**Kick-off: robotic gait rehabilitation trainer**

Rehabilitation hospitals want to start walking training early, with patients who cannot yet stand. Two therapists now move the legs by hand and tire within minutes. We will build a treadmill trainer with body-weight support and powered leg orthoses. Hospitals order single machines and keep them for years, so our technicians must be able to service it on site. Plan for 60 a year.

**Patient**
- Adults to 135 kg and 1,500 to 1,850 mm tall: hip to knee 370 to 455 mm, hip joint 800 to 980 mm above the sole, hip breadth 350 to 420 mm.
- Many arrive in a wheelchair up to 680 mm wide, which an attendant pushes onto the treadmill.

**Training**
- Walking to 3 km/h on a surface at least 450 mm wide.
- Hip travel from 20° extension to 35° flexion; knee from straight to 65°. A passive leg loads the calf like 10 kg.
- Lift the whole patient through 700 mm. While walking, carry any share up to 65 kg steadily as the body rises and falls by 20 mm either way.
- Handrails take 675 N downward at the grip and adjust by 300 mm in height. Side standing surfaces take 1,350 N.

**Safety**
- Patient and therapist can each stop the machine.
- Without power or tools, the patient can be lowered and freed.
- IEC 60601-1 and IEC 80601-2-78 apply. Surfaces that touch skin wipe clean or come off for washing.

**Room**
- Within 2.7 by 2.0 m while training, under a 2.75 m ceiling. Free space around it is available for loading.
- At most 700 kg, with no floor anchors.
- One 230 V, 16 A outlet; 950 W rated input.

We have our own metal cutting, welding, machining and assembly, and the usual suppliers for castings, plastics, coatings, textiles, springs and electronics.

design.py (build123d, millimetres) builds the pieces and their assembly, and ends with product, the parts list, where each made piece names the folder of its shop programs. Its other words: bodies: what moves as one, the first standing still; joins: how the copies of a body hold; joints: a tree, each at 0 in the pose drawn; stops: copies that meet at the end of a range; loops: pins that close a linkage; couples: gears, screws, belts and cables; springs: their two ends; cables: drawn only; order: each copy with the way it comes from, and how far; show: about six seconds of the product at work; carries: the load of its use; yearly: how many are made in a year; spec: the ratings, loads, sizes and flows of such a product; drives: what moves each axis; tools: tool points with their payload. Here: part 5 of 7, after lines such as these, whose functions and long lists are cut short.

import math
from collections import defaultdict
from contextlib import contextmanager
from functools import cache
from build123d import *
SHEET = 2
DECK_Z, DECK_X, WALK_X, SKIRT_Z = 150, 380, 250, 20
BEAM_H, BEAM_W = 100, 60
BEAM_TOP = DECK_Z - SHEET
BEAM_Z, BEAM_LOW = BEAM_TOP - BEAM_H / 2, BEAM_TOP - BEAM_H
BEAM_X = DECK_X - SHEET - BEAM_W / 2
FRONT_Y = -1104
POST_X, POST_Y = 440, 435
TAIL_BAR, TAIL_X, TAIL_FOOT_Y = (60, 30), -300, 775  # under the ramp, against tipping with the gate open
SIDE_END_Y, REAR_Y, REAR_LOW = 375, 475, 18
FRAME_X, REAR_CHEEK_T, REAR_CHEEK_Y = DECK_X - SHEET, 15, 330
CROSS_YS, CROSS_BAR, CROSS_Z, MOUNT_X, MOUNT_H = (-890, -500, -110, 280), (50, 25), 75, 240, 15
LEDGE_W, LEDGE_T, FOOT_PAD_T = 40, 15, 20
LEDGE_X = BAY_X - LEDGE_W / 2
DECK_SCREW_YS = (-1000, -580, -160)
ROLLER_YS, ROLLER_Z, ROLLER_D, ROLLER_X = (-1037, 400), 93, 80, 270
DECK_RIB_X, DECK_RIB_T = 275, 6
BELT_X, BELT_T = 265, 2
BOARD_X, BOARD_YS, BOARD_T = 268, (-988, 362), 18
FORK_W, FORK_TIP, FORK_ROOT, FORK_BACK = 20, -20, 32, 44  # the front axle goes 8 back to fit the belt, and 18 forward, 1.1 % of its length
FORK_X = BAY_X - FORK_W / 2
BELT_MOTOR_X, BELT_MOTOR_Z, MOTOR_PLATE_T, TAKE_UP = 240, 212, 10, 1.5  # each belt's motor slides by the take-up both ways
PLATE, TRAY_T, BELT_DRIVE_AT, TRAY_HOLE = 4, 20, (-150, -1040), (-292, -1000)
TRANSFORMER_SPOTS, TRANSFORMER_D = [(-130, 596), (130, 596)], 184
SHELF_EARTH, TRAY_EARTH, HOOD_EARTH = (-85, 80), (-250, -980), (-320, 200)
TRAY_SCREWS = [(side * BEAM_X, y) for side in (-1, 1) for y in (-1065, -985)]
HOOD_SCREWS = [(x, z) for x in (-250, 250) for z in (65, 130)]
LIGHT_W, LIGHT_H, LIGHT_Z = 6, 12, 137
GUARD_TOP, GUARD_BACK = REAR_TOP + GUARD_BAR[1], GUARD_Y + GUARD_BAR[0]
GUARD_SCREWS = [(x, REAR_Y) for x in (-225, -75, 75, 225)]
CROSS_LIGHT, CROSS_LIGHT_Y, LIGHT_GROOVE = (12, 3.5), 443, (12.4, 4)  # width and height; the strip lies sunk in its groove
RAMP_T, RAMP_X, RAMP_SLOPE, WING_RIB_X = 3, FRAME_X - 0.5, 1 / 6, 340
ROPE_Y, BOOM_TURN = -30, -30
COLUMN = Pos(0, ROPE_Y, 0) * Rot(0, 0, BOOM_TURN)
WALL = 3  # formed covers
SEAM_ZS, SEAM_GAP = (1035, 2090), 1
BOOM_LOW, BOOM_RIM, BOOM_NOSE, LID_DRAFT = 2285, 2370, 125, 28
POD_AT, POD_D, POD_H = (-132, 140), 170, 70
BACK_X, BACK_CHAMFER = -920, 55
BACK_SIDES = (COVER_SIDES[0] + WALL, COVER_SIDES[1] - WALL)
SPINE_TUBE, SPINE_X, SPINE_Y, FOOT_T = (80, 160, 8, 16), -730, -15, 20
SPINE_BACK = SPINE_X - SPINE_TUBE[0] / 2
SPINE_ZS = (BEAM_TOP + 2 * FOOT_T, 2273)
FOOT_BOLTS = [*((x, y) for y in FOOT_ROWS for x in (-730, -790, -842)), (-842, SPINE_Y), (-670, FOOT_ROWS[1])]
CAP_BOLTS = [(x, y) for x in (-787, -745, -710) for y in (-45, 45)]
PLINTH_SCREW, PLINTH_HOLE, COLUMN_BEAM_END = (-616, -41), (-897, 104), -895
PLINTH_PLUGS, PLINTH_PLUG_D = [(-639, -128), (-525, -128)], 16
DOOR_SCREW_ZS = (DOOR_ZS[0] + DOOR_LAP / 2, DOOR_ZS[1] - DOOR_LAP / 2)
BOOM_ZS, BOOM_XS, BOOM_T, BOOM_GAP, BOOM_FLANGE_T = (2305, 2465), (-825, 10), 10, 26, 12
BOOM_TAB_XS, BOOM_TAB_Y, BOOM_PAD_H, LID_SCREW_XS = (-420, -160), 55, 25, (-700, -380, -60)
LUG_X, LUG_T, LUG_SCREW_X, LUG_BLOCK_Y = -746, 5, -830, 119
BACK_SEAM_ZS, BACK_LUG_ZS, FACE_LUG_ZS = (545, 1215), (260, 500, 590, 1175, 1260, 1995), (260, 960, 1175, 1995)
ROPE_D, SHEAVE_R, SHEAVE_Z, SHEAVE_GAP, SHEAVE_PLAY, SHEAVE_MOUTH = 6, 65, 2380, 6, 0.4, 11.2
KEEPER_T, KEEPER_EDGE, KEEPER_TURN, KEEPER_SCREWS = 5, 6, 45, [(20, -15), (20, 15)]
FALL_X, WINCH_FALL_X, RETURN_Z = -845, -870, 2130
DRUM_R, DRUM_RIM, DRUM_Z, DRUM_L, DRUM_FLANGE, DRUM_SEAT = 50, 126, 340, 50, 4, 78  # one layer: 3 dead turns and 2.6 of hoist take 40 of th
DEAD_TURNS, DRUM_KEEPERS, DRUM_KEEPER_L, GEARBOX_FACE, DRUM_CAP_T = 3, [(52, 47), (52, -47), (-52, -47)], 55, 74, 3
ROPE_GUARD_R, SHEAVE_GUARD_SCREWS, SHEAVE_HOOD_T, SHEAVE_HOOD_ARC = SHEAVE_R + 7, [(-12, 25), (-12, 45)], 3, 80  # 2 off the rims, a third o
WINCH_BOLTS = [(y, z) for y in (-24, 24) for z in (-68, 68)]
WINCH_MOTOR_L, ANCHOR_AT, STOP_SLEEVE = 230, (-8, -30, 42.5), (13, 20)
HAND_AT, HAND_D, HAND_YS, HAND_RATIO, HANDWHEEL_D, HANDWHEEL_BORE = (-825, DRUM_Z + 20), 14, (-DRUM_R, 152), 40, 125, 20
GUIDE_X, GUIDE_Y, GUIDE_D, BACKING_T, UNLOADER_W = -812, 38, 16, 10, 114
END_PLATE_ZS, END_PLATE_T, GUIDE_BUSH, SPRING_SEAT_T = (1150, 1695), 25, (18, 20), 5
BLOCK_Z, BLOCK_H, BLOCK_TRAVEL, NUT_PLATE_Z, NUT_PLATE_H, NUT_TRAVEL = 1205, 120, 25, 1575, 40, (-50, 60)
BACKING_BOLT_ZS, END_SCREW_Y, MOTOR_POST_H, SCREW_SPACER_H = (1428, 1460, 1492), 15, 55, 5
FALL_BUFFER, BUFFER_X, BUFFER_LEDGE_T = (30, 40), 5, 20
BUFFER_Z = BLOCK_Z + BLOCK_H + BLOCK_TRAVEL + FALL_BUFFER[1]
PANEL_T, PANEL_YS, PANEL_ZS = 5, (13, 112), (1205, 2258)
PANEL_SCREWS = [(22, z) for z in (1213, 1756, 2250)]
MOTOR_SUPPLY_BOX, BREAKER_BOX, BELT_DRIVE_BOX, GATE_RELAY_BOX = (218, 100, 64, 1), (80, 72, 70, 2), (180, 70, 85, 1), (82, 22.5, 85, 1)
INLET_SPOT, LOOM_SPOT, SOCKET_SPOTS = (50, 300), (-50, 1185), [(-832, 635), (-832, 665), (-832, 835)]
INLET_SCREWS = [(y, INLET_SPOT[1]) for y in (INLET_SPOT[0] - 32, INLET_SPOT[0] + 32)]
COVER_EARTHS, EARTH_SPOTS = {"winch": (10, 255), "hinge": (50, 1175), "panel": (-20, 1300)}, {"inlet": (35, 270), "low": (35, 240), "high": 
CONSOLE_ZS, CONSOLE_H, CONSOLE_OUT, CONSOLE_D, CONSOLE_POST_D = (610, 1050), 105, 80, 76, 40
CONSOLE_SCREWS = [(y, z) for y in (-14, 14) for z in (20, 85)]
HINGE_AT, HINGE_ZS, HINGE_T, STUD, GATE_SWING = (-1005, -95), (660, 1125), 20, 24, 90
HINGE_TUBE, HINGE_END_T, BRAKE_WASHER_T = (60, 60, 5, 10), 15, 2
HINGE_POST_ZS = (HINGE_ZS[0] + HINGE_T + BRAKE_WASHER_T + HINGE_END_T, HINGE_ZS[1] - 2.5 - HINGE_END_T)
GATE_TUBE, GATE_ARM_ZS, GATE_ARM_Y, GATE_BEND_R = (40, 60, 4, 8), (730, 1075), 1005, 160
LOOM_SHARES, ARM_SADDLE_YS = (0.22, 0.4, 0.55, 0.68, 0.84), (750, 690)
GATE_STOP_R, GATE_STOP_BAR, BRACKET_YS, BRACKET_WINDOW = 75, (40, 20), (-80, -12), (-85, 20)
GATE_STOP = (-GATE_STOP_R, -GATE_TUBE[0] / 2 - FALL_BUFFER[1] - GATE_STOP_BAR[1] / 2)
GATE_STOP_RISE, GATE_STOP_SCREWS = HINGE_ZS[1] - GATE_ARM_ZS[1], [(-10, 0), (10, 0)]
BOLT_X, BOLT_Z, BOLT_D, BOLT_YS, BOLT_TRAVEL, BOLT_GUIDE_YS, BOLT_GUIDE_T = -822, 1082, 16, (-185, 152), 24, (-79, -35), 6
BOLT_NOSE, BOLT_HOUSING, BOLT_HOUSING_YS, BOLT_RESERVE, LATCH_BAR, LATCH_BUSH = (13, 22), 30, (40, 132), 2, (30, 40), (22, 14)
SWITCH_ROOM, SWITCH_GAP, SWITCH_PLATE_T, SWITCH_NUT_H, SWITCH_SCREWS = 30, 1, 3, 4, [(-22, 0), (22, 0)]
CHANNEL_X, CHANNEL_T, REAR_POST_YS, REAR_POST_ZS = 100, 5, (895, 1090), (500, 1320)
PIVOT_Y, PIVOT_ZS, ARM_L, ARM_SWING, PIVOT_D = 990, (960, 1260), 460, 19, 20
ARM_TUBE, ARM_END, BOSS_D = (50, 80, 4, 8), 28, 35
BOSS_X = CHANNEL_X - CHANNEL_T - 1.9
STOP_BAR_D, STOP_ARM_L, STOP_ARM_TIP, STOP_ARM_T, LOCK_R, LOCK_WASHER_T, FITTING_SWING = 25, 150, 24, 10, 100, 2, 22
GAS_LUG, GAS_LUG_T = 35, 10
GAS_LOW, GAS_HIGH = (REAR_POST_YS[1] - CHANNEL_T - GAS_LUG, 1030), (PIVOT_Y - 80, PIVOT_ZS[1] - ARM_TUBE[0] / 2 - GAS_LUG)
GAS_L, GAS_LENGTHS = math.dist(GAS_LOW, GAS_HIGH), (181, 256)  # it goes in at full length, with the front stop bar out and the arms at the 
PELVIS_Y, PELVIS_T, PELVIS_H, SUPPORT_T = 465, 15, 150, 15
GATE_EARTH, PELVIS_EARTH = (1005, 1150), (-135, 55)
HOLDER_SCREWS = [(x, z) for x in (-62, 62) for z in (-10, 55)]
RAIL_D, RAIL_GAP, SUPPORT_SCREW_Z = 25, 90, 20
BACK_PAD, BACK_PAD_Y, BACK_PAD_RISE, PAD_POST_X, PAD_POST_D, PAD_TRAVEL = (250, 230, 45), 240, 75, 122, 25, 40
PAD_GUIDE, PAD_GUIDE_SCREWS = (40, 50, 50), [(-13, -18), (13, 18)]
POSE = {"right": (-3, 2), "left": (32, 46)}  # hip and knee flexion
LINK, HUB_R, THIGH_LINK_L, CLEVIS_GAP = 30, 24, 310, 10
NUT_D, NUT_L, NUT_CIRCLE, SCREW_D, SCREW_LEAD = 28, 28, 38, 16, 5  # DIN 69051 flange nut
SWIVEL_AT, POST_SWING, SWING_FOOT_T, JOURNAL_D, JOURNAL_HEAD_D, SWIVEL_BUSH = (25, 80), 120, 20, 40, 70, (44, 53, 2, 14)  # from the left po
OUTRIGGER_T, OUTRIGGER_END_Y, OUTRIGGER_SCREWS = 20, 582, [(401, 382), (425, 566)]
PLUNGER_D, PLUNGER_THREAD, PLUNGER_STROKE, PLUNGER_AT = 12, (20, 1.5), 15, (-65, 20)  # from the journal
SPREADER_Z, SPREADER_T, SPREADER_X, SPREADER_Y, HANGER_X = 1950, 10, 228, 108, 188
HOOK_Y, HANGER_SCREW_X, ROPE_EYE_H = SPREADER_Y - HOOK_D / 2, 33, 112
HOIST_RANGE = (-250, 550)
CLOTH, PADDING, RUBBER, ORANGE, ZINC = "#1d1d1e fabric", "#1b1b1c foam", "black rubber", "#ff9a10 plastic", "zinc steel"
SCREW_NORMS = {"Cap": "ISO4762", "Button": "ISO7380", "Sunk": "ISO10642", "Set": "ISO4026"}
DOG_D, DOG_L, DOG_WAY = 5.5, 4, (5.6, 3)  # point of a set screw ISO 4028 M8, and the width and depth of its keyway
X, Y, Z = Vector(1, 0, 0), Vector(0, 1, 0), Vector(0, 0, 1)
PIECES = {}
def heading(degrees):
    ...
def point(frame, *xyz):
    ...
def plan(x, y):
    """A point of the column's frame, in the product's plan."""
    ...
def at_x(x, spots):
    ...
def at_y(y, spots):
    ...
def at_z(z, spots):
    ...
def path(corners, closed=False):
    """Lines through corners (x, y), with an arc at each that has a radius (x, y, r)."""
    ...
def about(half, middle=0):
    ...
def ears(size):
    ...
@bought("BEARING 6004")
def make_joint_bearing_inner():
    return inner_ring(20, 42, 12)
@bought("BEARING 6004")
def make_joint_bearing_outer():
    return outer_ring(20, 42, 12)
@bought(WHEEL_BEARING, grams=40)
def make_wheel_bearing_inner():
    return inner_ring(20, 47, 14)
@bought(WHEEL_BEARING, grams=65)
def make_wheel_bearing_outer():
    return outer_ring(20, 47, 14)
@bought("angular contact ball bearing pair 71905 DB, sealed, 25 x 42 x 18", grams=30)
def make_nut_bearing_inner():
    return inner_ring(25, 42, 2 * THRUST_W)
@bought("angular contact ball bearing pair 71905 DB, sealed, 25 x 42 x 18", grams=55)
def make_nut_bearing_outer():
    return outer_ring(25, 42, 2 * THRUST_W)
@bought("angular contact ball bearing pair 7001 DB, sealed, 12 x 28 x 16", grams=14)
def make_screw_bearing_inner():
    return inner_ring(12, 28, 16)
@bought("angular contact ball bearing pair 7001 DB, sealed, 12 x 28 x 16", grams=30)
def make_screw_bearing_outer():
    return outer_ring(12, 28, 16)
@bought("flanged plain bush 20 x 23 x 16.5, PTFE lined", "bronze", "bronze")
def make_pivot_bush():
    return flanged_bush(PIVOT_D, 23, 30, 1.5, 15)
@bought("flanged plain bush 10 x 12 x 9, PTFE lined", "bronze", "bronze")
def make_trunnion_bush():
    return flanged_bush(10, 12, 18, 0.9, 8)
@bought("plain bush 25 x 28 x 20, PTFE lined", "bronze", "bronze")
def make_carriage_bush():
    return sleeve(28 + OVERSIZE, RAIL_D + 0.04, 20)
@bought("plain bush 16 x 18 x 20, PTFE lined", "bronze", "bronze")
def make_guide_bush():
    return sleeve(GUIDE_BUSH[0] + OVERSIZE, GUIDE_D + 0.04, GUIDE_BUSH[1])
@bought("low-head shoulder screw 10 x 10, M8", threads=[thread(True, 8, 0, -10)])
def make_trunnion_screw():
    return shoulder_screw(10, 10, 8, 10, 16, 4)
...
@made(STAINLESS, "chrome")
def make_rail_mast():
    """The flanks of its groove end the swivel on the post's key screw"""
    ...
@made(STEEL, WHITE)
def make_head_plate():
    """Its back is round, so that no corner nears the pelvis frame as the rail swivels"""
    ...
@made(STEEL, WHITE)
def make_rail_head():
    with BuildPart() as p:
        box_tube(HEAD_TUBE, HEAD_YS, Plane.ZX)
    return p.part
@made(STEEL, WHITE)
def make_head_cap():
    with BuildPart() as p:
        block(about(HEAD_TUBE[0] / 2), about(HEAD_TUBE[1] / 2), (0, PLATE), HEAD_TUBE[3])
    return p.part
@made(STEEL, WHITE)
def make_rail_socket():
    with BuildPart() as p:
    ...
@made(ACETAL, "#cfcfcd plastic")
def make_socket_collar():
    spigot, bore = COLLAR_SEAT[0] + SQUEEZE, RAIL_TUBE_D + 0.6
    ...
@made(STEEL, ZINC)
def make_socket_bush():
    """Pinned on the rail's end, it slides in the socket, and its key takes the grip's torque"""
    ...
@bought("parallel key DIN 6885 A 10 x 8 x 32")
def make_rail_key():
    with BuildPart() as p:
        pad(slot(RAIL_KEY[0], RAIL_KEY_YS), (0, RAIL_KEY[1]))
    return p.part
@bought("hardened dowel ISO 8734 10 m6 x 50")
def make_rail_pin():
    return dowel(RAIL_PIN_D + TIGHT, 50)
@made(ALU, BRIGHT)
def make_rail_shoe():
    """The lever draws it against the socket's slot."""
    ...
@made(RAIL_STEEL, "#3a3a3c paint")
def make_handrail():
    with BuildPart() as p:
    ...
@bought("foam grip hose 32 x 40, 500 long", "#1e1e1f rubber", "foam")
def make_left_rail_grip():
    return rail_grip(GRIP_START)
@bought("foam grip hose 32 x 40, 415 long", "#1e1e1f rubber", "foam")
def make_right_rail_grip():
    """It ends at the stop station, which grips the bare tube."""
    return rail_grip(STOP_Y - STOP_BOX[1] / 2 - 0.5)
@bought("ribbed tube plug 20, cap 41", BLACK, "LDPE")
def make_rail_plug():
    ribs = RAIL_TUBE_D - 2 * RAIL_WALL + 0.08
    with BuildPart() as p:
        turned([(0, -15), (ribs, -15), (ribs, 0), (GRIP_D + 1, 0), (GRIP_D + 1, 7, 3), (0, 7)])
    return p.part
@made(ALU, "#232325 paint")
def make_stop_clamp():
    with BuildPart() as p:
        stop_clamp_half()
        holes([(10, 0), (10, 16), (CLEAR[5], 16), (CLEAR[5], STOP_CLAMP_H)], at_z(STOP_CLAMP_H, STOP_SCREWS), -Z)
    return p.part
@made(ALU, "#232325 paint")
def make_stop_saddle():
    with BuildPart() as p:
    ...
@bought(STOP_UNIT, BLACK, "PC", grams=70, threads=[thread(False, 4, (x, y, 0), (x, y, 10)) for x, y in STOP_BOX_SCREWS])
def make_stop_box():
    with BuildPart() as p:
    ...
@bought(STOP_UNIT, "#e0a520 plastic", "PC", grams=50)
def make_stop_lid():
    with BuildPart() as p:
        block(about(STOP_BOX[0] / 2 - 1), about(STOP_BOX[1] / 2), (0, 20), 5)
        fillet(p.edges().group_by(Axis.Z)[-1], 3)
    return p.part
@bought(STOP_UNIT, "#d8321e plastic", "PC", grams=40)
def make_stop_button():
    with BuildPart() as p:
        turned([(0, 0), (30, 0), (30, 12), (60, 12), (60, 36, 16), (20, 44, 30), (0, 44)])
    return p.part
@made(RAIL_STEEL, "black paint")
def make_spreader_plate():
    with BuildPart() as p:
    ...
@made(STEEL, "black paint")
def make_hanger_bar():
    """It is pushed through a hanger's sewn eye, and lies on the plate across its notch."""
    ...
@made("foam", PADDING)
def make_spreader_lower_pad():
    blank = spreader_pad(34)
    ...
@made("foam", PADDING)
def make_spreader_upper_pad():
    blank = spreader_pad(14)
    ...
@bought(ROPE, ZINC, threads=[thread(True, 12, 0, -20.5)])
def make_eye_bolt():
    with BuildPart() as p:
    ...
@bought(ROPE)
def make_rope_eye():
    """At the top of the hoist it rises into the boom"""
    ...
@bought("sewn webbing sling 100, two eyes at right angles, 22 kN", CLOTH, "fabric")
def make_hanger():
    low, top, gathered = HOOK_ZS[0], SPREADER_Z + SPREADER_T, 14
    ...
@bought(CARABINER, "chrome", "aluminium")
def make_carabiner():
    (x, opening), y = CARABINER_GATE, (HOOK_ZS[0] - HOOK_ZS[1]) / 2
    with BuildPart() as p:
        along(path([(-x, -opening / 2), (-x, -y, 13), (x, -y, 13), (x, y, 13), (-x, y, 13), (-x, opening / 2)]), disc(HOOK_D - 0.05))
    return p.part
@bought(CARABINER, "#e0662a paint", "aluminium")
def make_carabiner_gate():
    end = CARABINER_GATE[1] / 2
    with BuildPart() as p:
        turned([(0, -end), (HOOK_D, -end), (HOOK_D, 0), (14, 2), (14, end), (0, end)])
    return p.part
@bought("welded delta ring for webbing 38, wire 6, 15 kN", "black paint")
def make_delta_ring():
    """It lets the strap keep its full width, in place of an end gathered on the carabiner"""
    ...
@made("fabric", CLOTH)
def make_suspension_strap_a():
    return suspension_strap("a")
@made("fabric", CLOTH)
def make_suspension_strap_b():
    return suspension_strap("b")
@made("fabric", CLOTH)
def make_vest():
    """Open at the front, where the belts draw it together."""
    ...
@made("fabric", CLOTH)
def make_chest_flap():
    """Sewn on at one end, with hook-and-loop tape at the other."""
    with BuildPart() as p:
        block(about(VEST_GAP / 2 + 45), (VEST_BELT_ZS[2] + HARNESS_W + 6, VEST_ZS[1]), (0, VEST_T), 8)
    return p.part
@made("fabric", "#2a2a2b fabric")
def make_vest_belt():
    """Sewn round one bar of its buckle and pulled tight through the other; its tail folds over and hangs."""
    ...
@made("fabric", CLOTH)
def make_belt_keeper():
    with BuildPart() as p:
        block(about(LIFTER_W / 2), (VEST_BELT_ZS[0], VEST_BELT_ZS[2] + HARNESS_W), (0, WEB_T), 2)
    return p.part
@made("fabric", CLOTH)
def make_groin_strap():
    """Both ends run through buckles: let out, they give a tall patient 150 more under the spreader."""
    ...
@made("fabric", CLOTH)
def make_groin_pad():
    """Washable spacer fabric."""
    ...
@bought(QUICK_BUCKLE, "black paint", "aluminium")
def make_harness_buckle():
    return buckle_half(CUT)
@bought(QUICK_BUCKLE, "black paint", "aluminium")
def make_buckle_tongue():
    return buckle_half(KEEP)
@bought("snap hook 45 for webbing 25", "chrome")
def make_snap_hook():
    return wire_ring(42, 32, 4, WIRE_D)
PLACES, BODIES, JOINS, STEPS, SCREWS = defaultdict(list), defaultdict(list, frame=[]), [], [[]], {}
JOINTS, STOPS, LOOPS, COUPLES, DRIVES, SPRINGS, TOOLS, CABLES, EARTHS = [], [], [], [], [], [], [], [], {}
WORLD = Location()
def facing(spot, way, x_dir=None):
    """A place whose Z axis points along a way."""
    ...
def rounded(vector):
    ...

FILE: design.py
class Station:
    """Fits copies to one body, in a given frame."""

    def __init__(self, body, frame=WORLD):
        self.body, self.frame = body, frame

    def moved(self, shift=WORLD, body=None):
        return Station(body or self.body, self.frame * shift)

    def spot(self, xyz=(0, 0, 0)):
        return rounded(point(self.frame, *xyz))

    def way(self, vector):
        return rounded((point(self.frame, *vector) - self.frame.position).normalized())

    def copy(self, piece, at=WORLD, **joins):
        PLACES[piece].append(self.frame * at)
        name = f"{piece}-{len(PLACES[piece])}"
        BODIES[self.body].append(name)
        for kind, others in joins.items():
            JOINS.extend([name, other, kind] for other in ([others] if isinstance(others, str) else others))
        return name

    def step(self, names, way=None, travel=60, **how):
        if way is not None and STEPS[-1]:
            how |= {"from": self.way(way), "travel": travel}
        STEPS[-1].append({"put": names, **how})

    def put(self, piece, at=WORLD, way=Z, travel=60, **joins):
        name = self.copy(piece, at, **joins)
        self.step([name], way, travel)
        return name

    def lay(self, piece, at, how, **joins):
        """Belts, straps and rings, which are closed where they lie."""
        name = self.copy(piece, at, **joins)
        self.step([name], in_place=how)
        return name

    def screws(self, kind, m, length, spots, way, travel=0):
        piece = f"{kind} screw M{m}x{length}"
        PIECES[piece], SCREWS[piece] = {"bought": f"{SCREW_NORMS[kind]} M{m}x{length}"}, (kind, m, length)
        names = [self.copy(piece, facing(spot, way)) for spot in spots]
        self.step(names, way, travel or length + 5)
        return names

    def bearing(self, kind, at, way, seated_in, inner_body):
        """Presses a bearing into a piece of this body, and gives its inner ring."""
        rings = [self.copy(f"{kind} bearing outer", at, press=seated_in), self.moved(body=inner_body).copy(f"{kind} bearing inner", at)]
        self.step(rings, way, 30)
        return rings[1]

    @contextmanager
    def group(self, name, way=Z, travel=100, moves=None):
        STEPS.append([])
        yield
        steps = STEPS.pop()
        first = not STEPS[-1]
        STEPS[-1].append({"group": name, "steps": steps})
        if moves:
            self.step([f"@{name}"], path=[rounded(Vector(self.way(move)) * move.length) for move in moves])
        else:
            self.step([f"@{name}"], None if first else way, travel)

    def joint(self, name, kind, on, spot, axis, span=None, **more):
        JOINTS.append({"name": name, "type": kind, "on": on, "moves": self.body, "at": self.spot(spot), "axis": self.way(axis), **({"range": span} if span else {}), **more})

    def through(self, *spots):
        """Points of a cable, each (x, y, z) or (x, y, z, way)."""
        return [[self.body, self.spot(s[:3]), *([self.way(s[3])] if len(s) > 3 else [])] for s in spots]


def stops(joint, span, *pairs):
    STOPS.extend({"joint": joint, "at": end, "between": pair} for end, pair in zip(span, pairs))


def cable(d, points, finish=RUBBER):
    CABLES.append({"d": d, "finish": finish, "through": points})


base, column = Station("frame"), Station("frame", COLUMN)
gate, pelvis, spreader = Station("gate"), Station("pelvis"), Station("spreader", Pos(0, ROPE_Y, 0))


def fit_earth(name, station, spot, way):
    """An earth wire's own screw, on bare metal."""
    station.put("Earth tag", facing(spot, way), way, 15)
    station.screws("Button", 5, 8, [Vector(spot) + way], way)
    EARTHS[name] = station.through((*Vector(spot) + way * 4, -way))


def fit_cover_earth(name, station, spot, inward):
    """An earth stud through a sheet cover."""
    station.screws("Button", 5, 10, [spot], -inward)
    for piece, rise in (("Earth tag", SHEET), ("Earth nut", SHEET + 1)):
        station.put(piece, facing(Vector(spot) + inward * rise, inward), inward, 20)
    EARTHS[name] = station.through((*Vector(spot) + inward * 10, -inward))


def fit_base():
    rear = base.put("Rear beam", Pos(0, REAR_Y, REAR_LOW + BEAM_H / 2))
    for x in about(FORK_X):
        base.put("Axle seat", facing((x, ROLLER_YS[1], ROLLER_Z), X, Y), -Y, weld=rear)
    cheeks = [base.put("Rear cheek", Pos(side * (FRAME_X + REAR_CHEEK_T / 2), 0, 0), X * side, weld=rear) for side in (-1, 1)]
    beams = [base.put("Side beam", Pos(side * BEAM_X, 0, BEAM_Z) * Rot(0, 90 - 90 * side, 0), -Y, weld=cheek) for side, cheek in zip((-1, 1), cheeks)]
    base.put("Tail beam", Pos(TAIL_X, 0, BEAM_LOW - FOOT_PAD_T + TAIL_BAR[1] / 2) * Rot(0, 0, 90), Y, weld=rear)
    stub = base.put("Post beam", Pos(0, POST_Y, BEAM_Z), -X, weld=cheeks[0])
    stay = column.put("Column beam", Pos(0, SPINE_Y, BEAM_Z), Z, 120, weld=[stub, beams[0]])
    column.put("Column pad", Pos(0, 0, BEAM_TOP), weld=stay)
    plates = [base.put("Outrigger plate", Pos(0, 0, z), X, weld=cheeks[1]) for z in (BEAM_LOW, BEAM_TOP - OUTRIGGER_T)]
    for spot in TRANSFORMER_SPOTS:
        base.put("Transformer shelf", Pos(*spot, REAR_LOW), -Z, weld=rear)
    for side, beam in zip((-1, 1), beams):
        base.step([base.copy("Cross ledge", Pos(side * LEDGE_X, y, CROSS_Z), weld=beam) for y in CROSS_YS], X * -side)
        base.put("Axle fork", facing((side * FORK_X, ROLLER_YS[0], ROLLER_Z), X, -Y), X * -side, weld=beam)
    base.put("Front plate", facing((0, FRONT_Y, 0), -Y, X), -Y, weld=beams)
    pads = {(-BEAM_X, -930): beams[0], (BEAM_X, -930): beams[1], (-BEAM_X, -250): beams[0], (BEAM_X, -250): beams[1], (POST_X, POST_Y): plates[0], plan(-830, SPINE_Y): stay}
    for spot, beam in pads.items():
        base.put("Foot pad", Pos(*spot, BEAM_LOW), -Z, weld=beam)
    feet = [*pads, (TAIL_X, TAIL_FOOT_Y)]
    base.step([base.copy("Jam nut", facing((*spot, BEAM_LOW - FOOT_PAD_T), -Z)) for spot in feet], -Z, 15)
    base.step([base.copy("Levelling foot", Pos(*spot, 0)) for spot in feet], -Z, 30)


def fit_treadmill():
    tubes = []
    for name, end, y in zip(("front roller", "rear roller"), (-1, 1), ROLLER_YS):
        roller = Station(name, facing((0, y, ROLLER_Z), X, Y * end))
        fixed = roller.moved(body="frame")
        if end < 0:
            fixed.step([fixed.copy("Tension screw", facing((FORK_BACK, 0, z), X)) for z in about(FORK_X)], X, 190)
            # Bonded to its screw just short of tight, the nut turns with it and keeps it captive while it draws the axle
            fixed.step([fixed.copy("Tension nut", facing((FORK_ROOT, 0, z), -X)) for z in about(FORK_X)], -X)
        with roller.group(name, moves=[-X * 35, Vector(0, 130 * end, 0)]):
            tubes.append(roller.put("Roller tube"))
            ends = [(side, Rot(0, 90 - 90 * side, 0) * Pos(0, 0, ROLLER_X)) for side in (-1, 1)]
            plugs = [roller.put("Roller plug", at, Z * side, press=tubes[-1]) for side, at in ends]
            rings = [roller.bearing("Wheel", ends[0][1] * Pos(0, 0, -14), -Z, plugs[0], "frame")]
            axle = fixed.put("Roller axle", WORLD, Z, 700, press=rings[0])
            JOINS.append([roller.bearing("Wheel", ends[1][1] * Pos(0, 0, -14), Z, plugs[1], "frame"), axle, "press"])
            if end < 0:
                wheel = roller.put("Roller pulley", Pos(0, 0, ROLLER_X))
                roller.screws("Cap", 5, 25, at_z(ROLLER_X + 16, PULLEY_SCREWS), Z)
        if end > 0:
            fixed.screws("Cap", 8, 60, [(AXLE_SEAT_BACK, 0, z) for z in about(FORK_X)], X, 120)
        roller.joint("belt" if end < 0 else name, "hinge", "frame", (0, 0, 0), -Z)
    mounts = [(x, y) for x in about(MOUNT_X) for y in CROSS_YS]
    top = CROSS_Z + CROSS_BAR[1] + MOUNT_H
    base.step([base.copy("Cross member", Pos(0, y, CROSS_Z + CROSS_BAR[1] / 2)) for y in CROSS_YS], Z, 120)
    base.screws("Cap", 10, 40, [(x, y, top - MOUNT_H) for x in about(LEDGE_X) for y in CROSS_YS], Z)
    base.step([base.copy("Deck mount", Pos(x, y, top - MOUNT_H)) for x, y in mounts], Z, 20)
    base.put("Deck board", Pos(0, 0, top))
    base.screws("Sunk", 6, 25, at_z(top + BOARD_T - 0.5, mounts), Z)
    belt = base.lay("Running belt", facing((-BELT_X, ROLLER_YS[0], ROLLER_Z), X, Y), "threaded")  # endless: rollers and deck are passed through it
    for side, name in ((-1, "Right deck"), (1, "Left deck")):
        with base.group(name.lower(), Z, 150):
            deck = base.put(name)
            base.put("Deck rib", Pos(side * DECK_RIB_X, 0, 0), -Z, weld=deck)
        base.screws("Button", 5, 8, [(side * DECK_X, y, BEAM_Z) for y in DECK_SCREW_YS], X * side)
        base.put("Side light", Pos(side * (WALK_X + LIGHT_W / 2), 0, LIGHT_Z), glue=deck)
    motor = Station("frame", facing((BELT_MOTOR_X, ROLLER_YS[0], BELT_MOTOR_Z), X, -Z))
    shaft = motor.moved(body="belt motor")
    with base.group("motor tray"):
        motor.put("Motor plate", WORLD, -X, weld=base.put("Motor tray", Pos(0, 0, DECK_Z)))
    base.screws("Cap", 6, 30, at_z(DECK_Z + TRAY_T, TRAY_SCREWS), Z)
    fit_earth("tray", base, (*TRAY_EARTH, DECK_Z + TRAY_T), Z)
    fit_earth("shelf", base.moved(Pos(*TRANSFORMER_SPOTS[0], REAR_LOW)), (*SHELF_EARTH, 0), Z)
    unit = [motor.copy("Belt motor"), shaft.copy("Belt motor shaft")]
    motor.step(unit, -Z)
    motor.screws("Button", 6, 20, at_z(MOTOR_PLATE_T, GEAR_SCREWS), Z)
    pinion = shaft.copy("Gearmotor pulley", Pos(0, 0, ROLLER_X - BELT_MOTOR_X), clamp=unit[1])
    shaft.step([pinion], Z)
    band_ = motor.lay("Roller belt", Pos(0, 0, ROLLER_X - BELT_MOTOR_X + 1), "threaded")  # endless: looped over the roller's end before that goes in
    shaft.joint("belt motor", "hinge", "frame", (0, 0, 0), -Z)
    COUPLES.append({"follows": "belt motor", "drive": "belt", "between": [pinion, wheel], "belt": band_})
    COUPLES.append({"follows": "rear roller", "drive": "belt", "between": tubes[::-1], "belt": belt})
    DRIVES.append({"joint": "belt", "by": unit, "rated": 35, "peak": 100, "speed": 1400})
    base.step([base.copy("Transformer", Pos(*spot, REAR_LOW)) for spot in TRANSFORMER_SPOTS], Z, 120)
    base.screws("Cap", 8, 60, at_z(REAR_LOW + 50, TRANSFORMER_SPOTS), Z)
    bay = base.moved(Pos(*BELT_DRIVE_AT, DECK_Z + TRAY_T))
    bay.put("Belt drive", WORLD, Z, 120)
    bay.screws("Button", 4, 6, at_z(2, ears(BELT_DRIVE_BOX)), Z)


def fit_decks():
    with base.group("ramp"):
        ramp = base.put("Ramp")
        guard = base.put("Nip guard", WORLD, -Z, weld=ramp)
        base.put("Ramp rib", WORLD, -Z, weld=ramp)
        for side in (-1, 1):
            base.put("Wing rib", Pos(side * WING_RIB_X, 0, 0), -Z, weld=ramp)
            base.put("Ramp kerb", Pos(side * (RAMP_X + RAMP_T / 2), 0, 0), X * side, weld=ramp)
        base.put("Ramp mat", RAMP_PLANE.offset(RAMP_T / 2).location, glue=ramp)
        base.put("Cross light", Pos(0, CROSS_LIGHT_Y, CROSS_LIGHT_Z), Z, 20, glue=guard)
    base.screws("Sunk", 6, 25, at_z(GUARD_TOP - 0.2, GUARD_SCREWS), Z)
    for name in ("Plinth", "Outrigger"):
        with base.group(name.lower(), Z, 160):
            top = base.put(f"{name} top", Pos(0, 0, BEAM_TOP))
            base.put(f"{name} skirt", Pos(0, 0, BEAM_TOP), -Z, weld=top)
    base.screws("Button", 5, 12, at_z(DECK_Z, OUTRIGGER_SCREWS), Z)
    column.put("Plinth grommet", Pos(*PLINTH_HOLE, BEAM_TOP), snap="Plinth top-1")
    with base.group("hood", Z, 260):
        hood = base.put("Motor hood")
        for side in (-1, 1):
            base.put("Hood end", Pos(side * (DECK_X - SHEET / 2), 0, 0), X * side, weld=hood)
        fit_cover_earth("hood", base, (HOOD_EARTH[0], HOOD_FRONT - SHEET, HOOD_EARTH[1]), Y)
    base.screws("Button", 4, 6, at_y(HOOD_FRONT - SHEET, HOOD_SCREWS), -Y)


def lug_places(zs):
    return [Pos(0, SPINE_Y, z) * Rot(turn, 0, 0) for z in zs for turn in (0, 180)]


def fit_sheave(carrier, name, at, axle, way, both_sides=False):
    """A sheave on its bearing, spacers and axle; Z points to the axle's head."""
    fixed = carrier.moved(at)
    wheel = fixed.moved(body=name)
    if not both_sides:
        fixed.put("Sheave spacer", Pos(0, 0, -BOOM_GAP / 2), way, 160)
    with wheel.group(name, way, 160):
        wheel.bearing("Wheel", Pos(0, 0, -7), Z, wheel.put("Sheave"), carrier.body)
        for z in (SHEAVE_PLAY - BOOM_GAP / 2, 7) * both_sides:
            fixed.put("Sheave spacer", Pos(0, 0, z), Z * z, 20)
    if axle == "Load pin":
        keeper = fixed.moved(Rot(0, 0, -KEEPER_TURN) * Pos(0, 0, BOOM_GAP / 2 + BOOM_T))
        keeper.put(axle, Pos(0, 0, -BOOM_GAP - BOOM_T))
        keeper.put("Pin keeper", WORLD, X, 20)
        keeper.screws("Cap", 6, 14, at_z(KEEPER_T, KEEPER_SCREWS), Z)
    else:
        fixed.put(axle, Pos(0, 0, -BOOM_GAP / 2))
        if both_sides:
            fixed.put("Jam nut", facing((0, 0, -BOOM_GAP / 2 - BOOM_T), -Z), -Z, 30)
    wheel.joint(name, "hinge", carrier.body, (0, 0, 0), Z)


def fit_column():
    with column.group("spine"):
        spine = column.put("Spine", Pos(SPINE_X, SPINE_Y, 0))
        column.put("Spine foot", Pos(0, 0, BEAM_TOP + FOOT_T), -Z, weld=spine)
        column.put("Spine cap", Pos(0, 0, SPINE_ZS[1]), weld=spine)
        for at in lug_places(sorted({*BACK_LUG_ZS, *FACE_LUG_ZS})):
            column.moved(at).put("Cover lug", WORLD, Y, weld=spine)
        for z in HINGE_ZS:
            column.put("Hinge bracket", Pos(0, 0, z), -X, weld=spine)
        for y in BOLT_GUIDE_YS:
            column.put("Bolt guide", facing((BOLT_X, y, BOLT_Z), Y, X), -X, weld=spine)
        web = column.put("Bolt web", Pos(0, 0, BOLT_Z), -X, weld=spine)
        column.put("Bolt housing", facing((BOLT_X, 0, BOLT_Z), Y, X), -X, weld=web)
        column.put("Sheave stub", facing((SPINE_BACK, -SHEAVE_R, RETURN_Z), -X), -X, weld=spine)
        column.put("Sheave hood", facing((SPINE_BACK, -SHEAVE_R, RETURN_Z), -X, Z), -X, weld=spine)
    for x, y in FOOT_BOLTS:
        column.put("Foot washer", Pos(x, y, SPINE_ZS[0]), Z, 20)
        column.screws("Cap", 16, 40, [(x, y, SPINE_ZS[0] + 3)], Z, 41)
    with column.group("boom"):
        flange = column.put("Boom flange", Pos(0, 0, BOOM_ZS[0] - BOOM_FLANGE_T))
        front = column.put("Boom front plate", facing((0, -BOOM_GAP / 2, 0), -Y, X), weld=flange)
        webs = [column.put(name, Pos(0, 0, z), Y, weld=front) for name, z in zip(("Boom bottom web", "Boom top web"), BOOM_ZS)]
        rear = column.put("Boom rear plate", facing((0, BOOM_GAP / 2 + BOOM_T, 0), -Y, X), Y, weld=[flange, *webs])
        for x in BOOM_TAB_XS:
            for turn, plate in ((0, rear), (180, front)):
                column.moved(Pos(x, 0, BOOM_LOW + WALL + BOOM_PAD_H) * Rot(0, 0, turn)).put("Boom tab", WORLD, Y, weld=plate)
    column.screws("Cap", 12, 30, at_z(BOOM_ZS[0], CAP_BOLTS), Z)
    fit_sheave(column, "top sheave", facing((SHEAVE_XS[0], 0, SHEAVE_Z), Y, X), "Boom sheave screw", -X, True)
    fit_sheave(column, "nose sheave", facing((SHEAVE_XS[1], 0, SHEAVE_Z), Y, X), "Load pin", X, True)
    fit_sheave(column, "return sheave", facing((WINCH_FALL_X, -SHEAVE_R, RETURN_Z), -X, Y), "Sheave screw", Z)


def fit_guide_bushes(station, carrier, low, height):
    for z, way in ((low, -Z), (low + height - GUIDE_BUSH[1], Z)):
        station.step([station.copy("Guide bush", Pos(x, y, z), press=carrier) for x, y in GUIDE_SPOTS], way, 30)


def fit_hoist():
    winch, hand = column.moved(WINCH_AT), column.moved(HAND, "handwheel")
    drum = winch.moved(body="drum")
    unit = [winch.copy("Winch motor"), drum.copy("Winch shaft"), hand.copy("Hand shaft")]
    winch.step(unit, Z)
    winch.screws("Cap", 8, 16, at_z(8, WINCH_BOLTS), Z)
    reel = drum.moved(Pos(0, 0, DRUM_SEAT))
    barrel = reel.put("Drum")
    reel.put("Stop sleeve", facing(ANCHOR_AT, X), Z, 20)
    reel.put("Drum washer", Pos(0, 0, DRUM_L))
    reel.screws("Cap", 8, 20, [(0, 0, DRUM_L + DRUM_CAP_T)], Z)
    winch.step([winch.copy("Drum keeper", Pos(x, y, GEARBOX_FACE)) for x, y in DRUM_KEEPERS], Z)
    x, y, z = ANCHOR_AT
    turns = [(*(heading(-45 * k) * -DRUM_R + Z * (z - ROPE_D * k / 8)), heading(90 - 45 * k)) for k in range(8 * DEAD_TURNS + 1)]
    cable(ROPE_D, reel.through((x + STOP_SLEEVE[1], y, z, -X), (-math.sqrt(DRUM_R ** 2 - y ** 2) + ROPE_D, y, z, -X), *turns), "steel")
    drum.joint("winch", "hinge", "frame", (0, 0, 0), -Z, [math.degrees(end / DRUM_R) for end in HOIST_RANGE])
    spreader.joint("hoist", "cord", "frame", (0, 0, SHEAVE_Z), -Z, list(HOIST_RANGE))
    COUPLES.append({"follows": "hoist", "drive": "winch", "ratio": math.radians(DRUM_R), "drum": barrel})
    DRIVES.append({"joint": "winch", "by": unit[:2], "rated": 85, "peak": 110, "speed": 57, "brake": True})
    hand.joint("hand lowering", "hinge", "frame", (0, 0, 0), Z)
    COUPLES.append({"follows": "hand lowering", "drive": "winch", "ratio": HAND_RATIO, "between": [unit[2], unit[1]], "unit": True})

    fixed = column.moved(Pos(GUIDE_X, -SHEAVE_R, 0))
    slider, nut, spindle = (fixed.moved(body=name) for name in ("sheave block", "nut plate", "unloader screw"))
    head_top, shoulder = END_PLATE_ZS[1] + END_PLATE_T, END_PLATE_ZS[1] + 5
    with fixed.group("unloader", -X, 200):
        fixed.put("Unloader foot", Pos(0, 0, END_PLATE_ZS[0]))
        guides = [fixed.put("Unloader guide", Pos(x, y, END_PLATE_ZS[0] + END_PLATE_T - 15)) for x, y in GUIDE_SPOTS]
        with slider.group("sheave block", Z, 550):
            carrier = slider.put("Sheave block", Pos(0, 0, BLOCK_Z))
            fit_guide_bushes(slider, carrier, BLOCK_Z, BLOCK_H)
            peg = slider.put("Block stop pin", facing((0, 0, BLOCK_Z + STOP_PIN_Z), X), X, press=carrier)
            slider.put("Block magnet", Pos(0, 0, BLOCK_Z) * facing(BLOCK_MAGNET_AT, -X), X, 20, glue=carrier)
        for x, y in GUIDE_SPOTS:
            low, high = (x, y, BLOCK_Z + BLOCK_H + SPRING_SEAT_T), (x, y, NUT_PLATE_Z - SPRING_SEAT_T)
            slider.put("Spring seat", Pos(x, y, BLOCK_Z + BLOCK_H), Z, 420)
            coil = slider.put("Unloader spring", Pos(low), Z, 420)
            nut.put("Spring seat", facing((x, y, NUT_PLATE_Z), -Z), Z, 220)
            SPRINGS.append({"copy": coil, "from": [slider.body, fixed.spot(low)], "to": [nut.body, fixed.spot(high)]})
        with nut.group("nut plate", Z, 220):
            plate = nut.put("Nut plate", Pos(0, 0, NUT_PLATE_Z))
            fit_guide_bushes(nut, plate, NUT_PLATE_Z, NUT_PLATE_H)
            pair = [nut.copy("Unloader nut", Pos(0, 0, NUT_PLATE_Z + NUT_PLATE_H)), spindle.copy("Unloader screw", Pos(0, 0, shoulder))]
            nut.step(pair, Z, 120)
            nut.screws("Cap", 5, 20, at_z(NUT_PLATE_Z + NUT_PLATE_H + 10, NUT_SCREWS), Z)
            collars = [spindle.put("Stop collar", Pos(0, 0, NUT_PLATE_Z + NUT_PLATE_H - NUT_L + NUT_TRAVEL[0] - 10), -Z, clamp=pair[1])]
        for (x, y), guide in zip(GUIDE_SPOTS, guides):
            collars.append(fixed.put("Stop collar", Pos(x, y, NUT_PLATE_Z + NUT_PLATE_H + NUT_TRAVEL[1]), clamp=guide))
        with fixed.group("unloader head"):
            inner = fixed.bearing("Screw", Pos(0, 0, shoulder), -Z, fixed.put("Unloader head", Pos(0, 0, END_PLATE_ZS[1])), spindle.body)
        JOINS.append([inner, pair[1], "press"])
        spindle.put("Screw spacer", Pos(0, 0, shoulder + 16))
        spindle.put("Screw locknut", Pos(0, 0, shoulder + 16 + SCREW_SPACER_H))
        with fixed.group("unloader backing", X):
            backing = fixed.put("Unloader backing", Pos(BACKING_X, 0, 0))
            fixed.put("Buffer ledge", Pos(0, 0, BUFFER_Z), -X, weld=backing)
            buffer = fixed.put("Fall buffer", Pos(BUFFER_X, 0, BUFFER_Z), -Z, 20)
        fixed.screws("Sunk", 6, 20, [(BACKING_X + BACKING_T, y, z + END_PLATE_T / 2) for y in about(END_SCREW_Y) for z in END_PLATE_ZS], X)
        coupling = spindle.put("Coupling", Pos(0, 0, shoulder + 29), clamp=pair[1])
        fixed.step([fixed.copy("Motor spacer", Pos(x, y, head_top)) for x, y in MOTOR_SCREWS], Z, 20)
        flange = Pos(0, 0, head_top + MOTOR_POST_H) * Rot(180, 0, 0)
        motor = [fixed.copy("Unloader motor", flange), spindle.copy("Unloader rotor", flange, clamp=coupling)]
        fixed.step(motor, Z, 40)
        fixed.screws("Cap", 5, 16, at_z(head_top + MOTOR_POST_H + 7, MOTOR_SCREWS), Z)
        fixed.put("Position sensor", Pos(BACKING_X, 0, 0), Y, 30)
        fixed.screws("Button", 3, 8, at_x(BACKING_X - 3, SENSOR_SCREWS), -X, 9)
    fixed.screws("Cap", 10, 20, [(BACKING_X, 0, z) for z in BACKING_BOLT_ZS], -X)
    fit_sheave(slider, "moving sheave", facing((FALL_X - GUIDE_X, 0, BLOCK_Z + BLOCK_H / 2), -X, Y), "Sheave screw", Z)
    guard = slider.moved(Pos(0, 0, BLOCK_Z + BLOCK_H / 2))
    guard.put("Sheave guard", WORLD, -X)
    for side in (-1, 1):
        guard.screws("Button", 5, 12, at_y(side * (ROPE_GUARD_R + SHEET), SHEAVE_GUARD_SCREWS), Y * side)
    slider.joint("sheave block", "slide", "frame", (0, 0, BLOCK_Z), Z, list(about(BLOCK_TRAVEL)))
    stops("sheave block", about(BLOCK_TRAVEL), [peg, backing], [carrier, buffer])
    nut.joint("unloader", "slide", "frame", (0, 0, NUT_PLATE_Z), Z, list(NUT_TRAVEL))
    stops("unloader", NUT_TRAVEL, [pair[0], collars[0]], [plate, collars[1]])
    spindle.joint("unloader screw", "hinge", "frame", (0, 0, shoulder), Z)
    COUPLES.append({"follows": "unloader screw", "drive": "unloader", "ratio": -360 / SCREW_LEAD, "between": pair[::-1], "unit": True})
    DRIVES.append({"joint": "unloader", "by": motor, "rated": 1440, "peak": 4300, "speed": 250, "brake": True})

    # One rope, which turns the four sheaves, lets the spreader down by twice the block's rise, and ends in its eye
    low = BLOCK_Z + BLOCK_H / 2
    cable(ROPE_D, [*column.through((WINCH_FALL_X, -DRUM_R, DRUM_Z - DRUM_R, Y), (WINCH_FALL_X, 0, DRUM_Z, Z), (WINCH_FALL_X, 0, RETURN_Z, Z),
                                   (WINCH_FALL_X, -SHEAVE_R, RETURN_Z + SHEAVE_R, -Y), (WINCH_FALL_X, -2 * SHEAVE_R, RETURN_Z, -Z)),
                   *column.moved(body=slider.body).through((FALL_X, -2 * SHEAVE_R, low, -Z), (FALL_X, -SHEAVE_R, low - SHEAVE_R, Y), (FALL_X, 0, low, Z)),
                   *column.through((FALL_X, 0, SHEAVE_Z, Z), *((x, 0, SHEAVE_Z + SHEAVE_R, X) for x in SHEAVE_XS), (0, 0, SHEAVE_Z, -Z))], "steel")
    cable(ROPE_D, column.through((0, 0, SHEAVE_Z, -Z)) + spreader.through((0, 0, SPREADER_Z + SPREADER_T + ROPE_EYE_H, -Z)), "steel")


def fit_gate_bolt():
    bolt = column.moved(facing((BOLT_X, 0, BOLT_Z), Y, X), "gate bolt")
    seat_y, rest_y = BOLT_GUIDE_YS[1] + BOLT_GUIDE_T, BOLT_HOUSING_YS[0] - 10 - BOLT_RESERVE
    for y, way in ((BOLT_HOUSING_YS[0], -Z), (BOLT_HOUSING_YS[1] - GUIDE_BUSH[1], Z)):
        bolt.moved(body="frame").put("Guide bush", Pos(0, 0, y), way, 30, press="Bolt housing-1")
    collars = [bolt.put("Stop collar", Pos(0, 0, y), -X, 100) for y in (rest_y, BOLT_GUIDE_YS[0] + BOLT_GUIDE_T + BOLT_TRAVEL)]
    coil = bolt.put("Bolt spring", Pos(0, 0, seat_y), -X, 100)
    bolt.put("Gate bolt", Pos(0, 0, BOLT_YS[0]), -Z, 300, clamp=collars)
    bolt.put("Bolt knob", facing((0, 0, BOLT_YS[0]), -Z), -Z)
    SPRINGS.append({"copy": coil, "from": ["frame", bolt.spot((0, 0, seat_y))], "to": [bolt.body, bolt.spot((0, 0, rest_y))]})
    bolt.joint("gate bolt", "slide", "frame", (0, 0, 0), -Z, [0, BOLT_TRAVEL])
    stops("gate bolt", (0, BOLT_TRAVEL), ["Gate bolt-1", "Latch bush-1"], [collars[1], "Bolt guide-1"])


def fit_covers():
    for name, spot in EARTH_SPOTS.items():
        fit_earth(name, column, (SPINE_BACK, *spot), -X)
    column.put("Panel", Pos(SPINE_BACK, 0, 0), -X, 150)
    column.screws("Button", 5, 12, at_x(SPINE_BACK - PANEL_T, PANEL_SCREWS), -X)
    for name, size, (y, z) in PANEL_UNITS:
        place = column.moved(facing((SPINE_BACK - PANEL_T, y, z), -X, Z))
        place.put(name)
        place.screws("Button", 4, 6, at_z(2, ears(size)), Z)
    for name, low, zs in (("Lower column cover", DECK_Z, FACE_LUG_ZS[:2]), ("Upper column cover", SEAM_ZS[0], FACE_LUG_ZS[2:])):
        if low > DECK_Z:
            with column.group("boom cover", moves=[-Z * 100, X * 300]):
                cover = column.put("Boom cover")
                bosses = [(x, y) for x in BOOM_TAB_XS for y in about(BOOM_TAB_Y)]
                for x, y in bosses:
                    column.put("Boom boss", Pos(x, y, BOOM_LOW + WALL), Z, 100, glue=cover)
                column.put("Boom light", Pos(0, 0, BOOM_LOW), -Z, glue=cover)
                column.put("Rope guide", facing((0, 0, BOOM_LOW), -Z), -Z, glue=cover)
                column.put("Boom pod", Pos(*POD_AT, BOOM_LOW + 8), Y - Z * 0.2, 120, glue=cover)
            column.screws("Button", 5, 20, at_z(BOOM_LOW + WALL + BOOM_PAD_H + PLATE, bosses), Z)
        with column.group(name.lower(), X, 200):
            cover = column.put(name, Pos(0, 0, low + SEAM_GAP))
            for at in lug_places(zs):
                column.put("Cover block", at, -X, 100, glue=cover)
        column.screws("Button", 5, 20, [point(at, LUG_X - LUG_T, LUG_BLOCK_Y, 0) for at in lug_places(zs)], -X)
    column.screws("Button", 5, 10, [(*PLINTH_SCREW, DECK_Z)], Z)
    column.step([column.copy("Plinth plug", Pos(*spot, DECK_Z), snap="Plinth top-1") for spot in PLINTH_PLUGS], Z, 15)
    with column.group("winch cover", -X, 150):
        column.put("Winch cover")
        column.put("Mains inlet", facing((BACK_X, *INLET_SPOT), -X, Y), -X)
        column.screws("Button", 4, 12, at_x(BACK_X - 3, INLET_SCREWS), -X)
        column.step([column.copy("Inlet nut", facing(spot, X)) for spot in at_x(BACK_X + SHEET, INLET_SCREWS)], X)
        fit_cover_earth("winch", column, (BACK_X, *COVER_EARTHS["winch"]), X)
    column.put("Mains plug", facing((BACK_X, *INLET_SPOT), -X, Y), -X, press="Mains inlet-1")  # its contacts grip the inlet's pins
    console = column.moved(CONSOLE)
    with column.group("panel cover", -X, 150):
        column.put("Panel cover")
        fit_cover_earth("panel", column, (BACK_X, *COVER_EARTHS["panel"]), X)
        console.put("Inspection door", WORLD, X)
        console.screws("Button", 3, 6, [(WALL, 0, z) for z in DOOR_SCREW_ZS], X)
    with column.group("hinge cover", moves=[-X * 36, (X + Y) * -110, -X * 200]):
        back = column.put("Hinge cover")
        fit_cover_earth("hinge", column, (BACK_X, *COVER_EARTHS["hinge"]), X)
        for low in CONSOLE_ZS:
            console.put("Console bracket", Pos(0, 0, low), X)
            console.screws("Button", 6, 12, [(-SHEET, y, low + z) for y, z in CONSOLE_SCREWS], -X)
        column.put("Loom grommet", facing((BACK_X, *LOOM_SPOT), -X), -X, snap=back)
        for x, z in SOCKET_SPOTS:
            column.put("Panel socket", facing((x, BACK_SIDES[0], z), -Y), -Y)
            column.put("Panel nut", facing((x, BACK_SIDES[0] + SHEET, z), Y), Y, 20)
    for side, y in zip((-1, 1), BACK_SIDES):
        column.screws("Button", 5, 8, [(LUG_SCREW_X, y, z) for z in BACK_LUG_ZS], Y * side)
    hand = column.moved(HAND, "handwheel")
    hand.put("Handwheel", Pos(0, 0, HAND_YS[1] - HANDWHEEL_BORE), Z, 30)
    hand.screws("Button", 6, 16, [(0, 0, HAND_YS[1] + 5)], Z)
    column.put("Boom lid", Pos(0, 0, BOOM_RIM), Z, 120)
    column.screws("Button", 5, 12, [(x, 0, BOOM_ZS[1] + WALL) for x in LID_SCREW_XS], Z)


def fit_pin(station, piece, at, length):
    place = station.moved(at * Pos(0, 0, -length / 2))
    place.put(piece, WORLD, Z, length + 30)
    for side in (-1, 1):
        place.put("Pivot washer", facing((0, 0, side * length / 2), Z * side), Z * side, 30)
        place.put("Pivot nut", facing((0, 0, side * (length / 2 + 3)), Z * side), Z * side, 30)

def fit_gate():
    hinge = column.moved(Pos(*HINGE_AT, 0), "gate")
    catch = column.moved(facing((BOLT_X, BOLT_HOUSING_YS[1], BOLT_Z), Y, X), "gate")
    with hinge.group("gate", Y, 200):
        post = hinge.put("Hinge post")
        ends = [hinge.put("Hinge end", facing((0, 0, z), way, X), way, weld=post) for z, way in zip(HINGE_POST_ZS, (-Z, Z))]
        arms = [gate.put("Gate arm", Pos(0, 0, z), Y, weld=post) for z in GATE_ARM_ZS]
        rear = gate.put("Rear post", WORLD, X, weld=arms)
        latch = column.moved(body="gate").put("Latch bar", Pos(0, BOLT_HOUSING_YS[1] + LATCH_BAR[0] / 2, BOLT_Z), X, weld=arms[1])
        for x in about((CLEVIS_GAP + GAS_LUG_T) / 2):
            gate.put("Spring lug", facing((x, *GAS_LOW), X, -Z), -Y, 140, weld=rear)
        cheek = gate.put("Post cheek", WORLD, X, weld=rear)
        gate.put("Post panel", facing((0, REAR_POST_YS[0], 0), -Y, X), -Y, weld=[rear, cheek])
        for end, z, way in zip(ends, HINGE_POST_ZS, (-Z, Z)):
            hinge.put("Pivot bush", facing(Z * z + way * HINGE_END_T, way), way, press=end)
        socket = catch.put("Latch bush", WORLD, -Z, 30, press=latch)
        with catch.group("gate switch", Z, 30):
            catch.put("Switch plate", Pos(0, 0, LATCH_BAR[0]))
            catch.put("Gate switch", Pos(0, 0, BOLT_YS[1] - BOLT_HOUSING_YS[1] + SWITCH_GAP))
            for z, way in ((LATCH_BAR[0], -Z), (LATCH_BAR[0] + SWITCH_PLATE_T, Z)):
                catch.put("Switch nut", facing(Z * z, way), way)
        catch.screws("Button", 5, 12, at_z(LATCH_BAR[0] + SWITCH_PLATE_T, SWITCH_SCREWS), Z)
        hinge.put("Brake washer", Pos(0, 0, HINGE_ZS[0] + HINGE_T), -Z, glue=ends[0])
    fit_pin(column, "Hinge pin", Pos(*HINGE_AT, HINGE_ZS[1] + HINGE_T), HINGE_PIN_L)
    buffers = []
    for z, way in ((HINGE_ZS[0] + HINGE_T, Z), (HINGE_ZS[1], -Z)):
        stop = hinge.moved(facing((*GATE_STOP, z), way, Y.cross(way)), "frame")
        stop.put("Gate stop")
        stop.screws("Cap", 8, 35, at_z(-HINGE_T, GATE_STOP_SCREWS), -Z)
        buffers.append(stop.put("Gate buffer", facing((0, GATE_STOP_BAR[1] / 2, GATE_STOP_RISE), -Y), Y, 20))
    # Before the gate opens, harness and orthoses are raised and the left post is swung out; the legs then pass at any hip width.
    clear = {"gate bolt": BOLT_TRAVEL, "winch": math.degrees(HOIST_RANGE[0] / DRUM_R), "parallelogram": 5, "left plunger": PLUNGER_STROKE, "left post": POST_SWING,
             "left hip": -POSE["left"][0], "left knee": -POSE["left"][1]}
    hinge.joint("gate", "hinge", "frame", (0, 0, HINGE_ZS[0]), Z, [0, GATE_SWING], after=clear, holds_by=["Gate bolt-1", socket])
    stops("gate", (0, GATE_SWING), [latch, "Bolt housing-1"], [arms[0], buffers[0]])
    fit_earth("gate", gate, (-CHANNEL_X, *GATE_EARTH), -X)

    tubes, lock = [], Station("lower arm", facing((CHANNEL_X, PIVOT_Y, PIVOT_ZS[0]), X, -Z))
    for name, z in zip(("lower arm", "upper arm"), PIVOT_ZS):
        arm = Station(name, Pos(0, PIVOT_Y, z))
        with arm.group(name, moves=[Z * 80, -Y * 160]):
            tubes.append(arm.put("Parallel arm"))
            bosses = {y: arm.put("Arm boss", facing((0, y, 0), X), X, 150, weld=tubes[-1]) for y in (0, -ARM_L)}
            if z == PIVOT_ZS[1]:
                for x in about((CLEVIS_GAP + GAS_LUG_T) / 2):
                    Station(name).put("Spring lug", facing((x, *GAS_HIGH), X, Y), -Z, weld=tubes[-1])
            else:
                finger = lock.put("Stop arm", Pos(0, 0, -CHANNEL_T - LOCK_WASHER_T), weld=bosses[0])
            for y, boss in bosses.items():
                for side in (-1, 1):
                    arm.put("Pivot bush", facing((side * BOSS_X, y, 0), X * side), X * side, press=boss)
        fit_pin(gate, "Pivot pin", facing((CHANNEL_X, PIVOT_Y, z), X), 2 * CHANNEL_X)
    # Drawn tight, this lever locks the orthoses at any height while the cuffs are fastened. It is slack for walking.
    lock.put("Lock washer", Pos(LOCK_R, 0, -CHANNEL_T - LOCK_WASHER_T), X, 400)
    lock.put("Lock washer", Pos(LOCK_R, 0, 0.2))
    lock.put("Index lever", Pos(LOCK_R, 0, 0.2 + LOCK_WASHER_T - 20), Z, 25)
    with pelvis.group("pelvis", -Y):
        fit_pelvis()
    for z in PIVOT_ZS:
        fit_pin(pelvis, "Pivot pin", facing((CHANNEL_X, PIVOT_Y - ARM_L, z), X), 2 * CHANNEL_X)
    line = path(GATE_LINE)
    for share in LOOM_SHARES[::2]:
        gate.put("Cable saddle", facing(line @ share + Z * (GATE_ARM_ZS[1] + GATE_TUBE[1] / 2), Z, line % share), glue=arms[1])
    for y in ARM_SADDLE_YS:
        Station("lower arm").put("Cable saddle", facing((0, y, PIVOT_ZS[0] + ARM_TUBE[0] / 2), Z, Y), glue=tubes[0])
    strut = Station("gas tube", facing((0, *GAS_HIGH), Vector(0, *GAS_LOW) - Vector(0, *GAS_HIGH), X))  # rod down, to keep its seal oiled
    rod = strut.moved(Pos(0, 0, GAS_L), "gas rod")
    gas = [strut.copy("Gas spring tube"), rod.copy("Gas spring rod")]
    gate.step(gas, path=[[0, -26, -24], [0, -154, 24], [180, 0, 0]])
    for carrier, eye in ((gate, GAS_LOW), (Station("upper arm"), GAS_HIGH)):
        outside = (-CLEVIS_GAP / 2 - GAS_LUG_T, *eye)
        carrier.put("Clevis screw", facing(outside, X), X, 140)
        carrier.step([carrier.copy("Clevis nut", facing(outside, -X))], path=[[-45, 0, 0], [0, 0, REAR_POST_ZS[1] + 20 - eye[1]]])
    bars = [gate.put("Stop bar", facing((0, y, z), X), -Z, 360) for y, z in STOP_BARS]
    for side in (-1, 1):
        gate.screws("Cap", 10, 20, at_x(side * CHANNEL_X, STOP_BARS), X * side)
    Station("lower arm").joint("parallelogram", "hinge", "gate", (0, PIVOT_Y, PIVOT_ZS[0]), -X, list(about(ARM_SWING)), holds_by=gas,
                               after={"winch": clear["winch"], "right knee": 70, "left knee": 28, "left hip": -33})
    stops("parallelogram", about(ARM_SWING), *([finger, bar] for bar in bars))
    Station("upper arm").joint("upper arm", "hinge", "gate", (0, PIVOT_Y, PIVOT_ZS[1]), -X)
    pelvis.joint("pelvis", "hinge", "lower arm", (0, PIVOT_Y - ARM_L, PIVOT_ZS[0]), -X)
    strut.joint("gas spring", "hinge", "upper arm", (0, 0, 0), X)
    rod.joint("gas rod", "slide", strut.body, (0, 0, 0), Z, [round(end - GAS_L, 1) for end in GAS_LENGTHS])
    LOOPS.append({"between": ["pelvis", "upper arm"], "at": [0, PIVOT_Y - ARM_L, PIVOT_ZS[1]], "axis": [1, 0, 0]})
    LOOPS.append({"between": [rod.body, "gate"], "at": rod.spot(), "axis": [1, 0, 0]})


def fit_supports(x):
    for side in (-1, 1):
        pelvis.put("Rail support", facing((side * x, RAIL_Y, RAIL_Z), X, Y), X * side, 20)
        pelvis.screws("Cap", 8, 30, [(side * x, PELVIS_Y + PELVIS_T, z) for z in about(SUPPORT_SCREW_Z, RAIL_Z)], Y)


def fit_rail_screws(x):
    pelvis.screws("Set", 6, 10, [(side * x, RAIL_Y - RAIL_D / 2 - 10, z) for side in (-1, 1) for z in about(RAIL_GAP / 2, RAIL_Z)], -Y)


def fit_pelvis():
    pelvis.put("Orthosis holder")
    face = pelvis.moved(facing((0, PELVIS_Y, RAIL_Z), -Y, X))
    face.put("Pelvis plate")
    face.screws("Cap", 10, 20, at_z(-PELVIS_T - CHANNEL_T, HOLDER_SCREWS), -Z)
    fit_earth("pelvis", face, (*PELVIS_EARTH, -PELVIS_T), -Z)
    guides = [face.moved(Pos(x, y, PAD_CLAMP_Z)) for x, y in PAD_POSTS]
    for guide in guides:
        guide.put("Pad guide", WORLD, -Z)
        guide.screws("Cap", 6, 25, at_z(-PAD_CLAMP_Z, PAD_GUIDE_SCREWS), Z)
    fit_supports(SUPPORT_XS[0])
    for z in about(RAIL_GAP / 2, RAIL_Z):
        pelvis.put("Width rail", facing((-SUPPORT_XS[1] - SUPPORT_T / 2, RAIL_Y, z), X), X, 600)
    fit_rail_screws(SUPPORT_XS[0])
    back, reach, r = face.moved(body="back pad"), PELVIS_Y - BACK_PAD_Y, PAD_POST_D / 2
    for (x, y), guide in zip(PAD_POSTS, guides):
        post = back.put("Pad post", Pos(x, y, 0), Z, 150)
        key = guide.put("Key screw", facing((0, DOG_WAY[1] - r - 0.3, 0), -Y), -Y, 20)
        clamp = guide.put("Clamp lever", facing((0, r, 0), Y, X * x), Y, 20)
    board = back.put("Back board", Pos(0, 0, reach))
    back.screws("Sunk", 8, 25, at_z(reach + 7.8, PAD_POSTS), Z)
    back.put("Back pad", Pos(0, 0, reach + 8), glue=board)
    back.joint("back pad", "slide", "pelvis", (PAD_POST_X, 0, PAD_CLAMP_Z), Z, list(about(PAD_TRAVEL)), holds_by=[clamp, post])
    stops("back pad", about(PAD_TRAVEL), [key, post], [key, post])
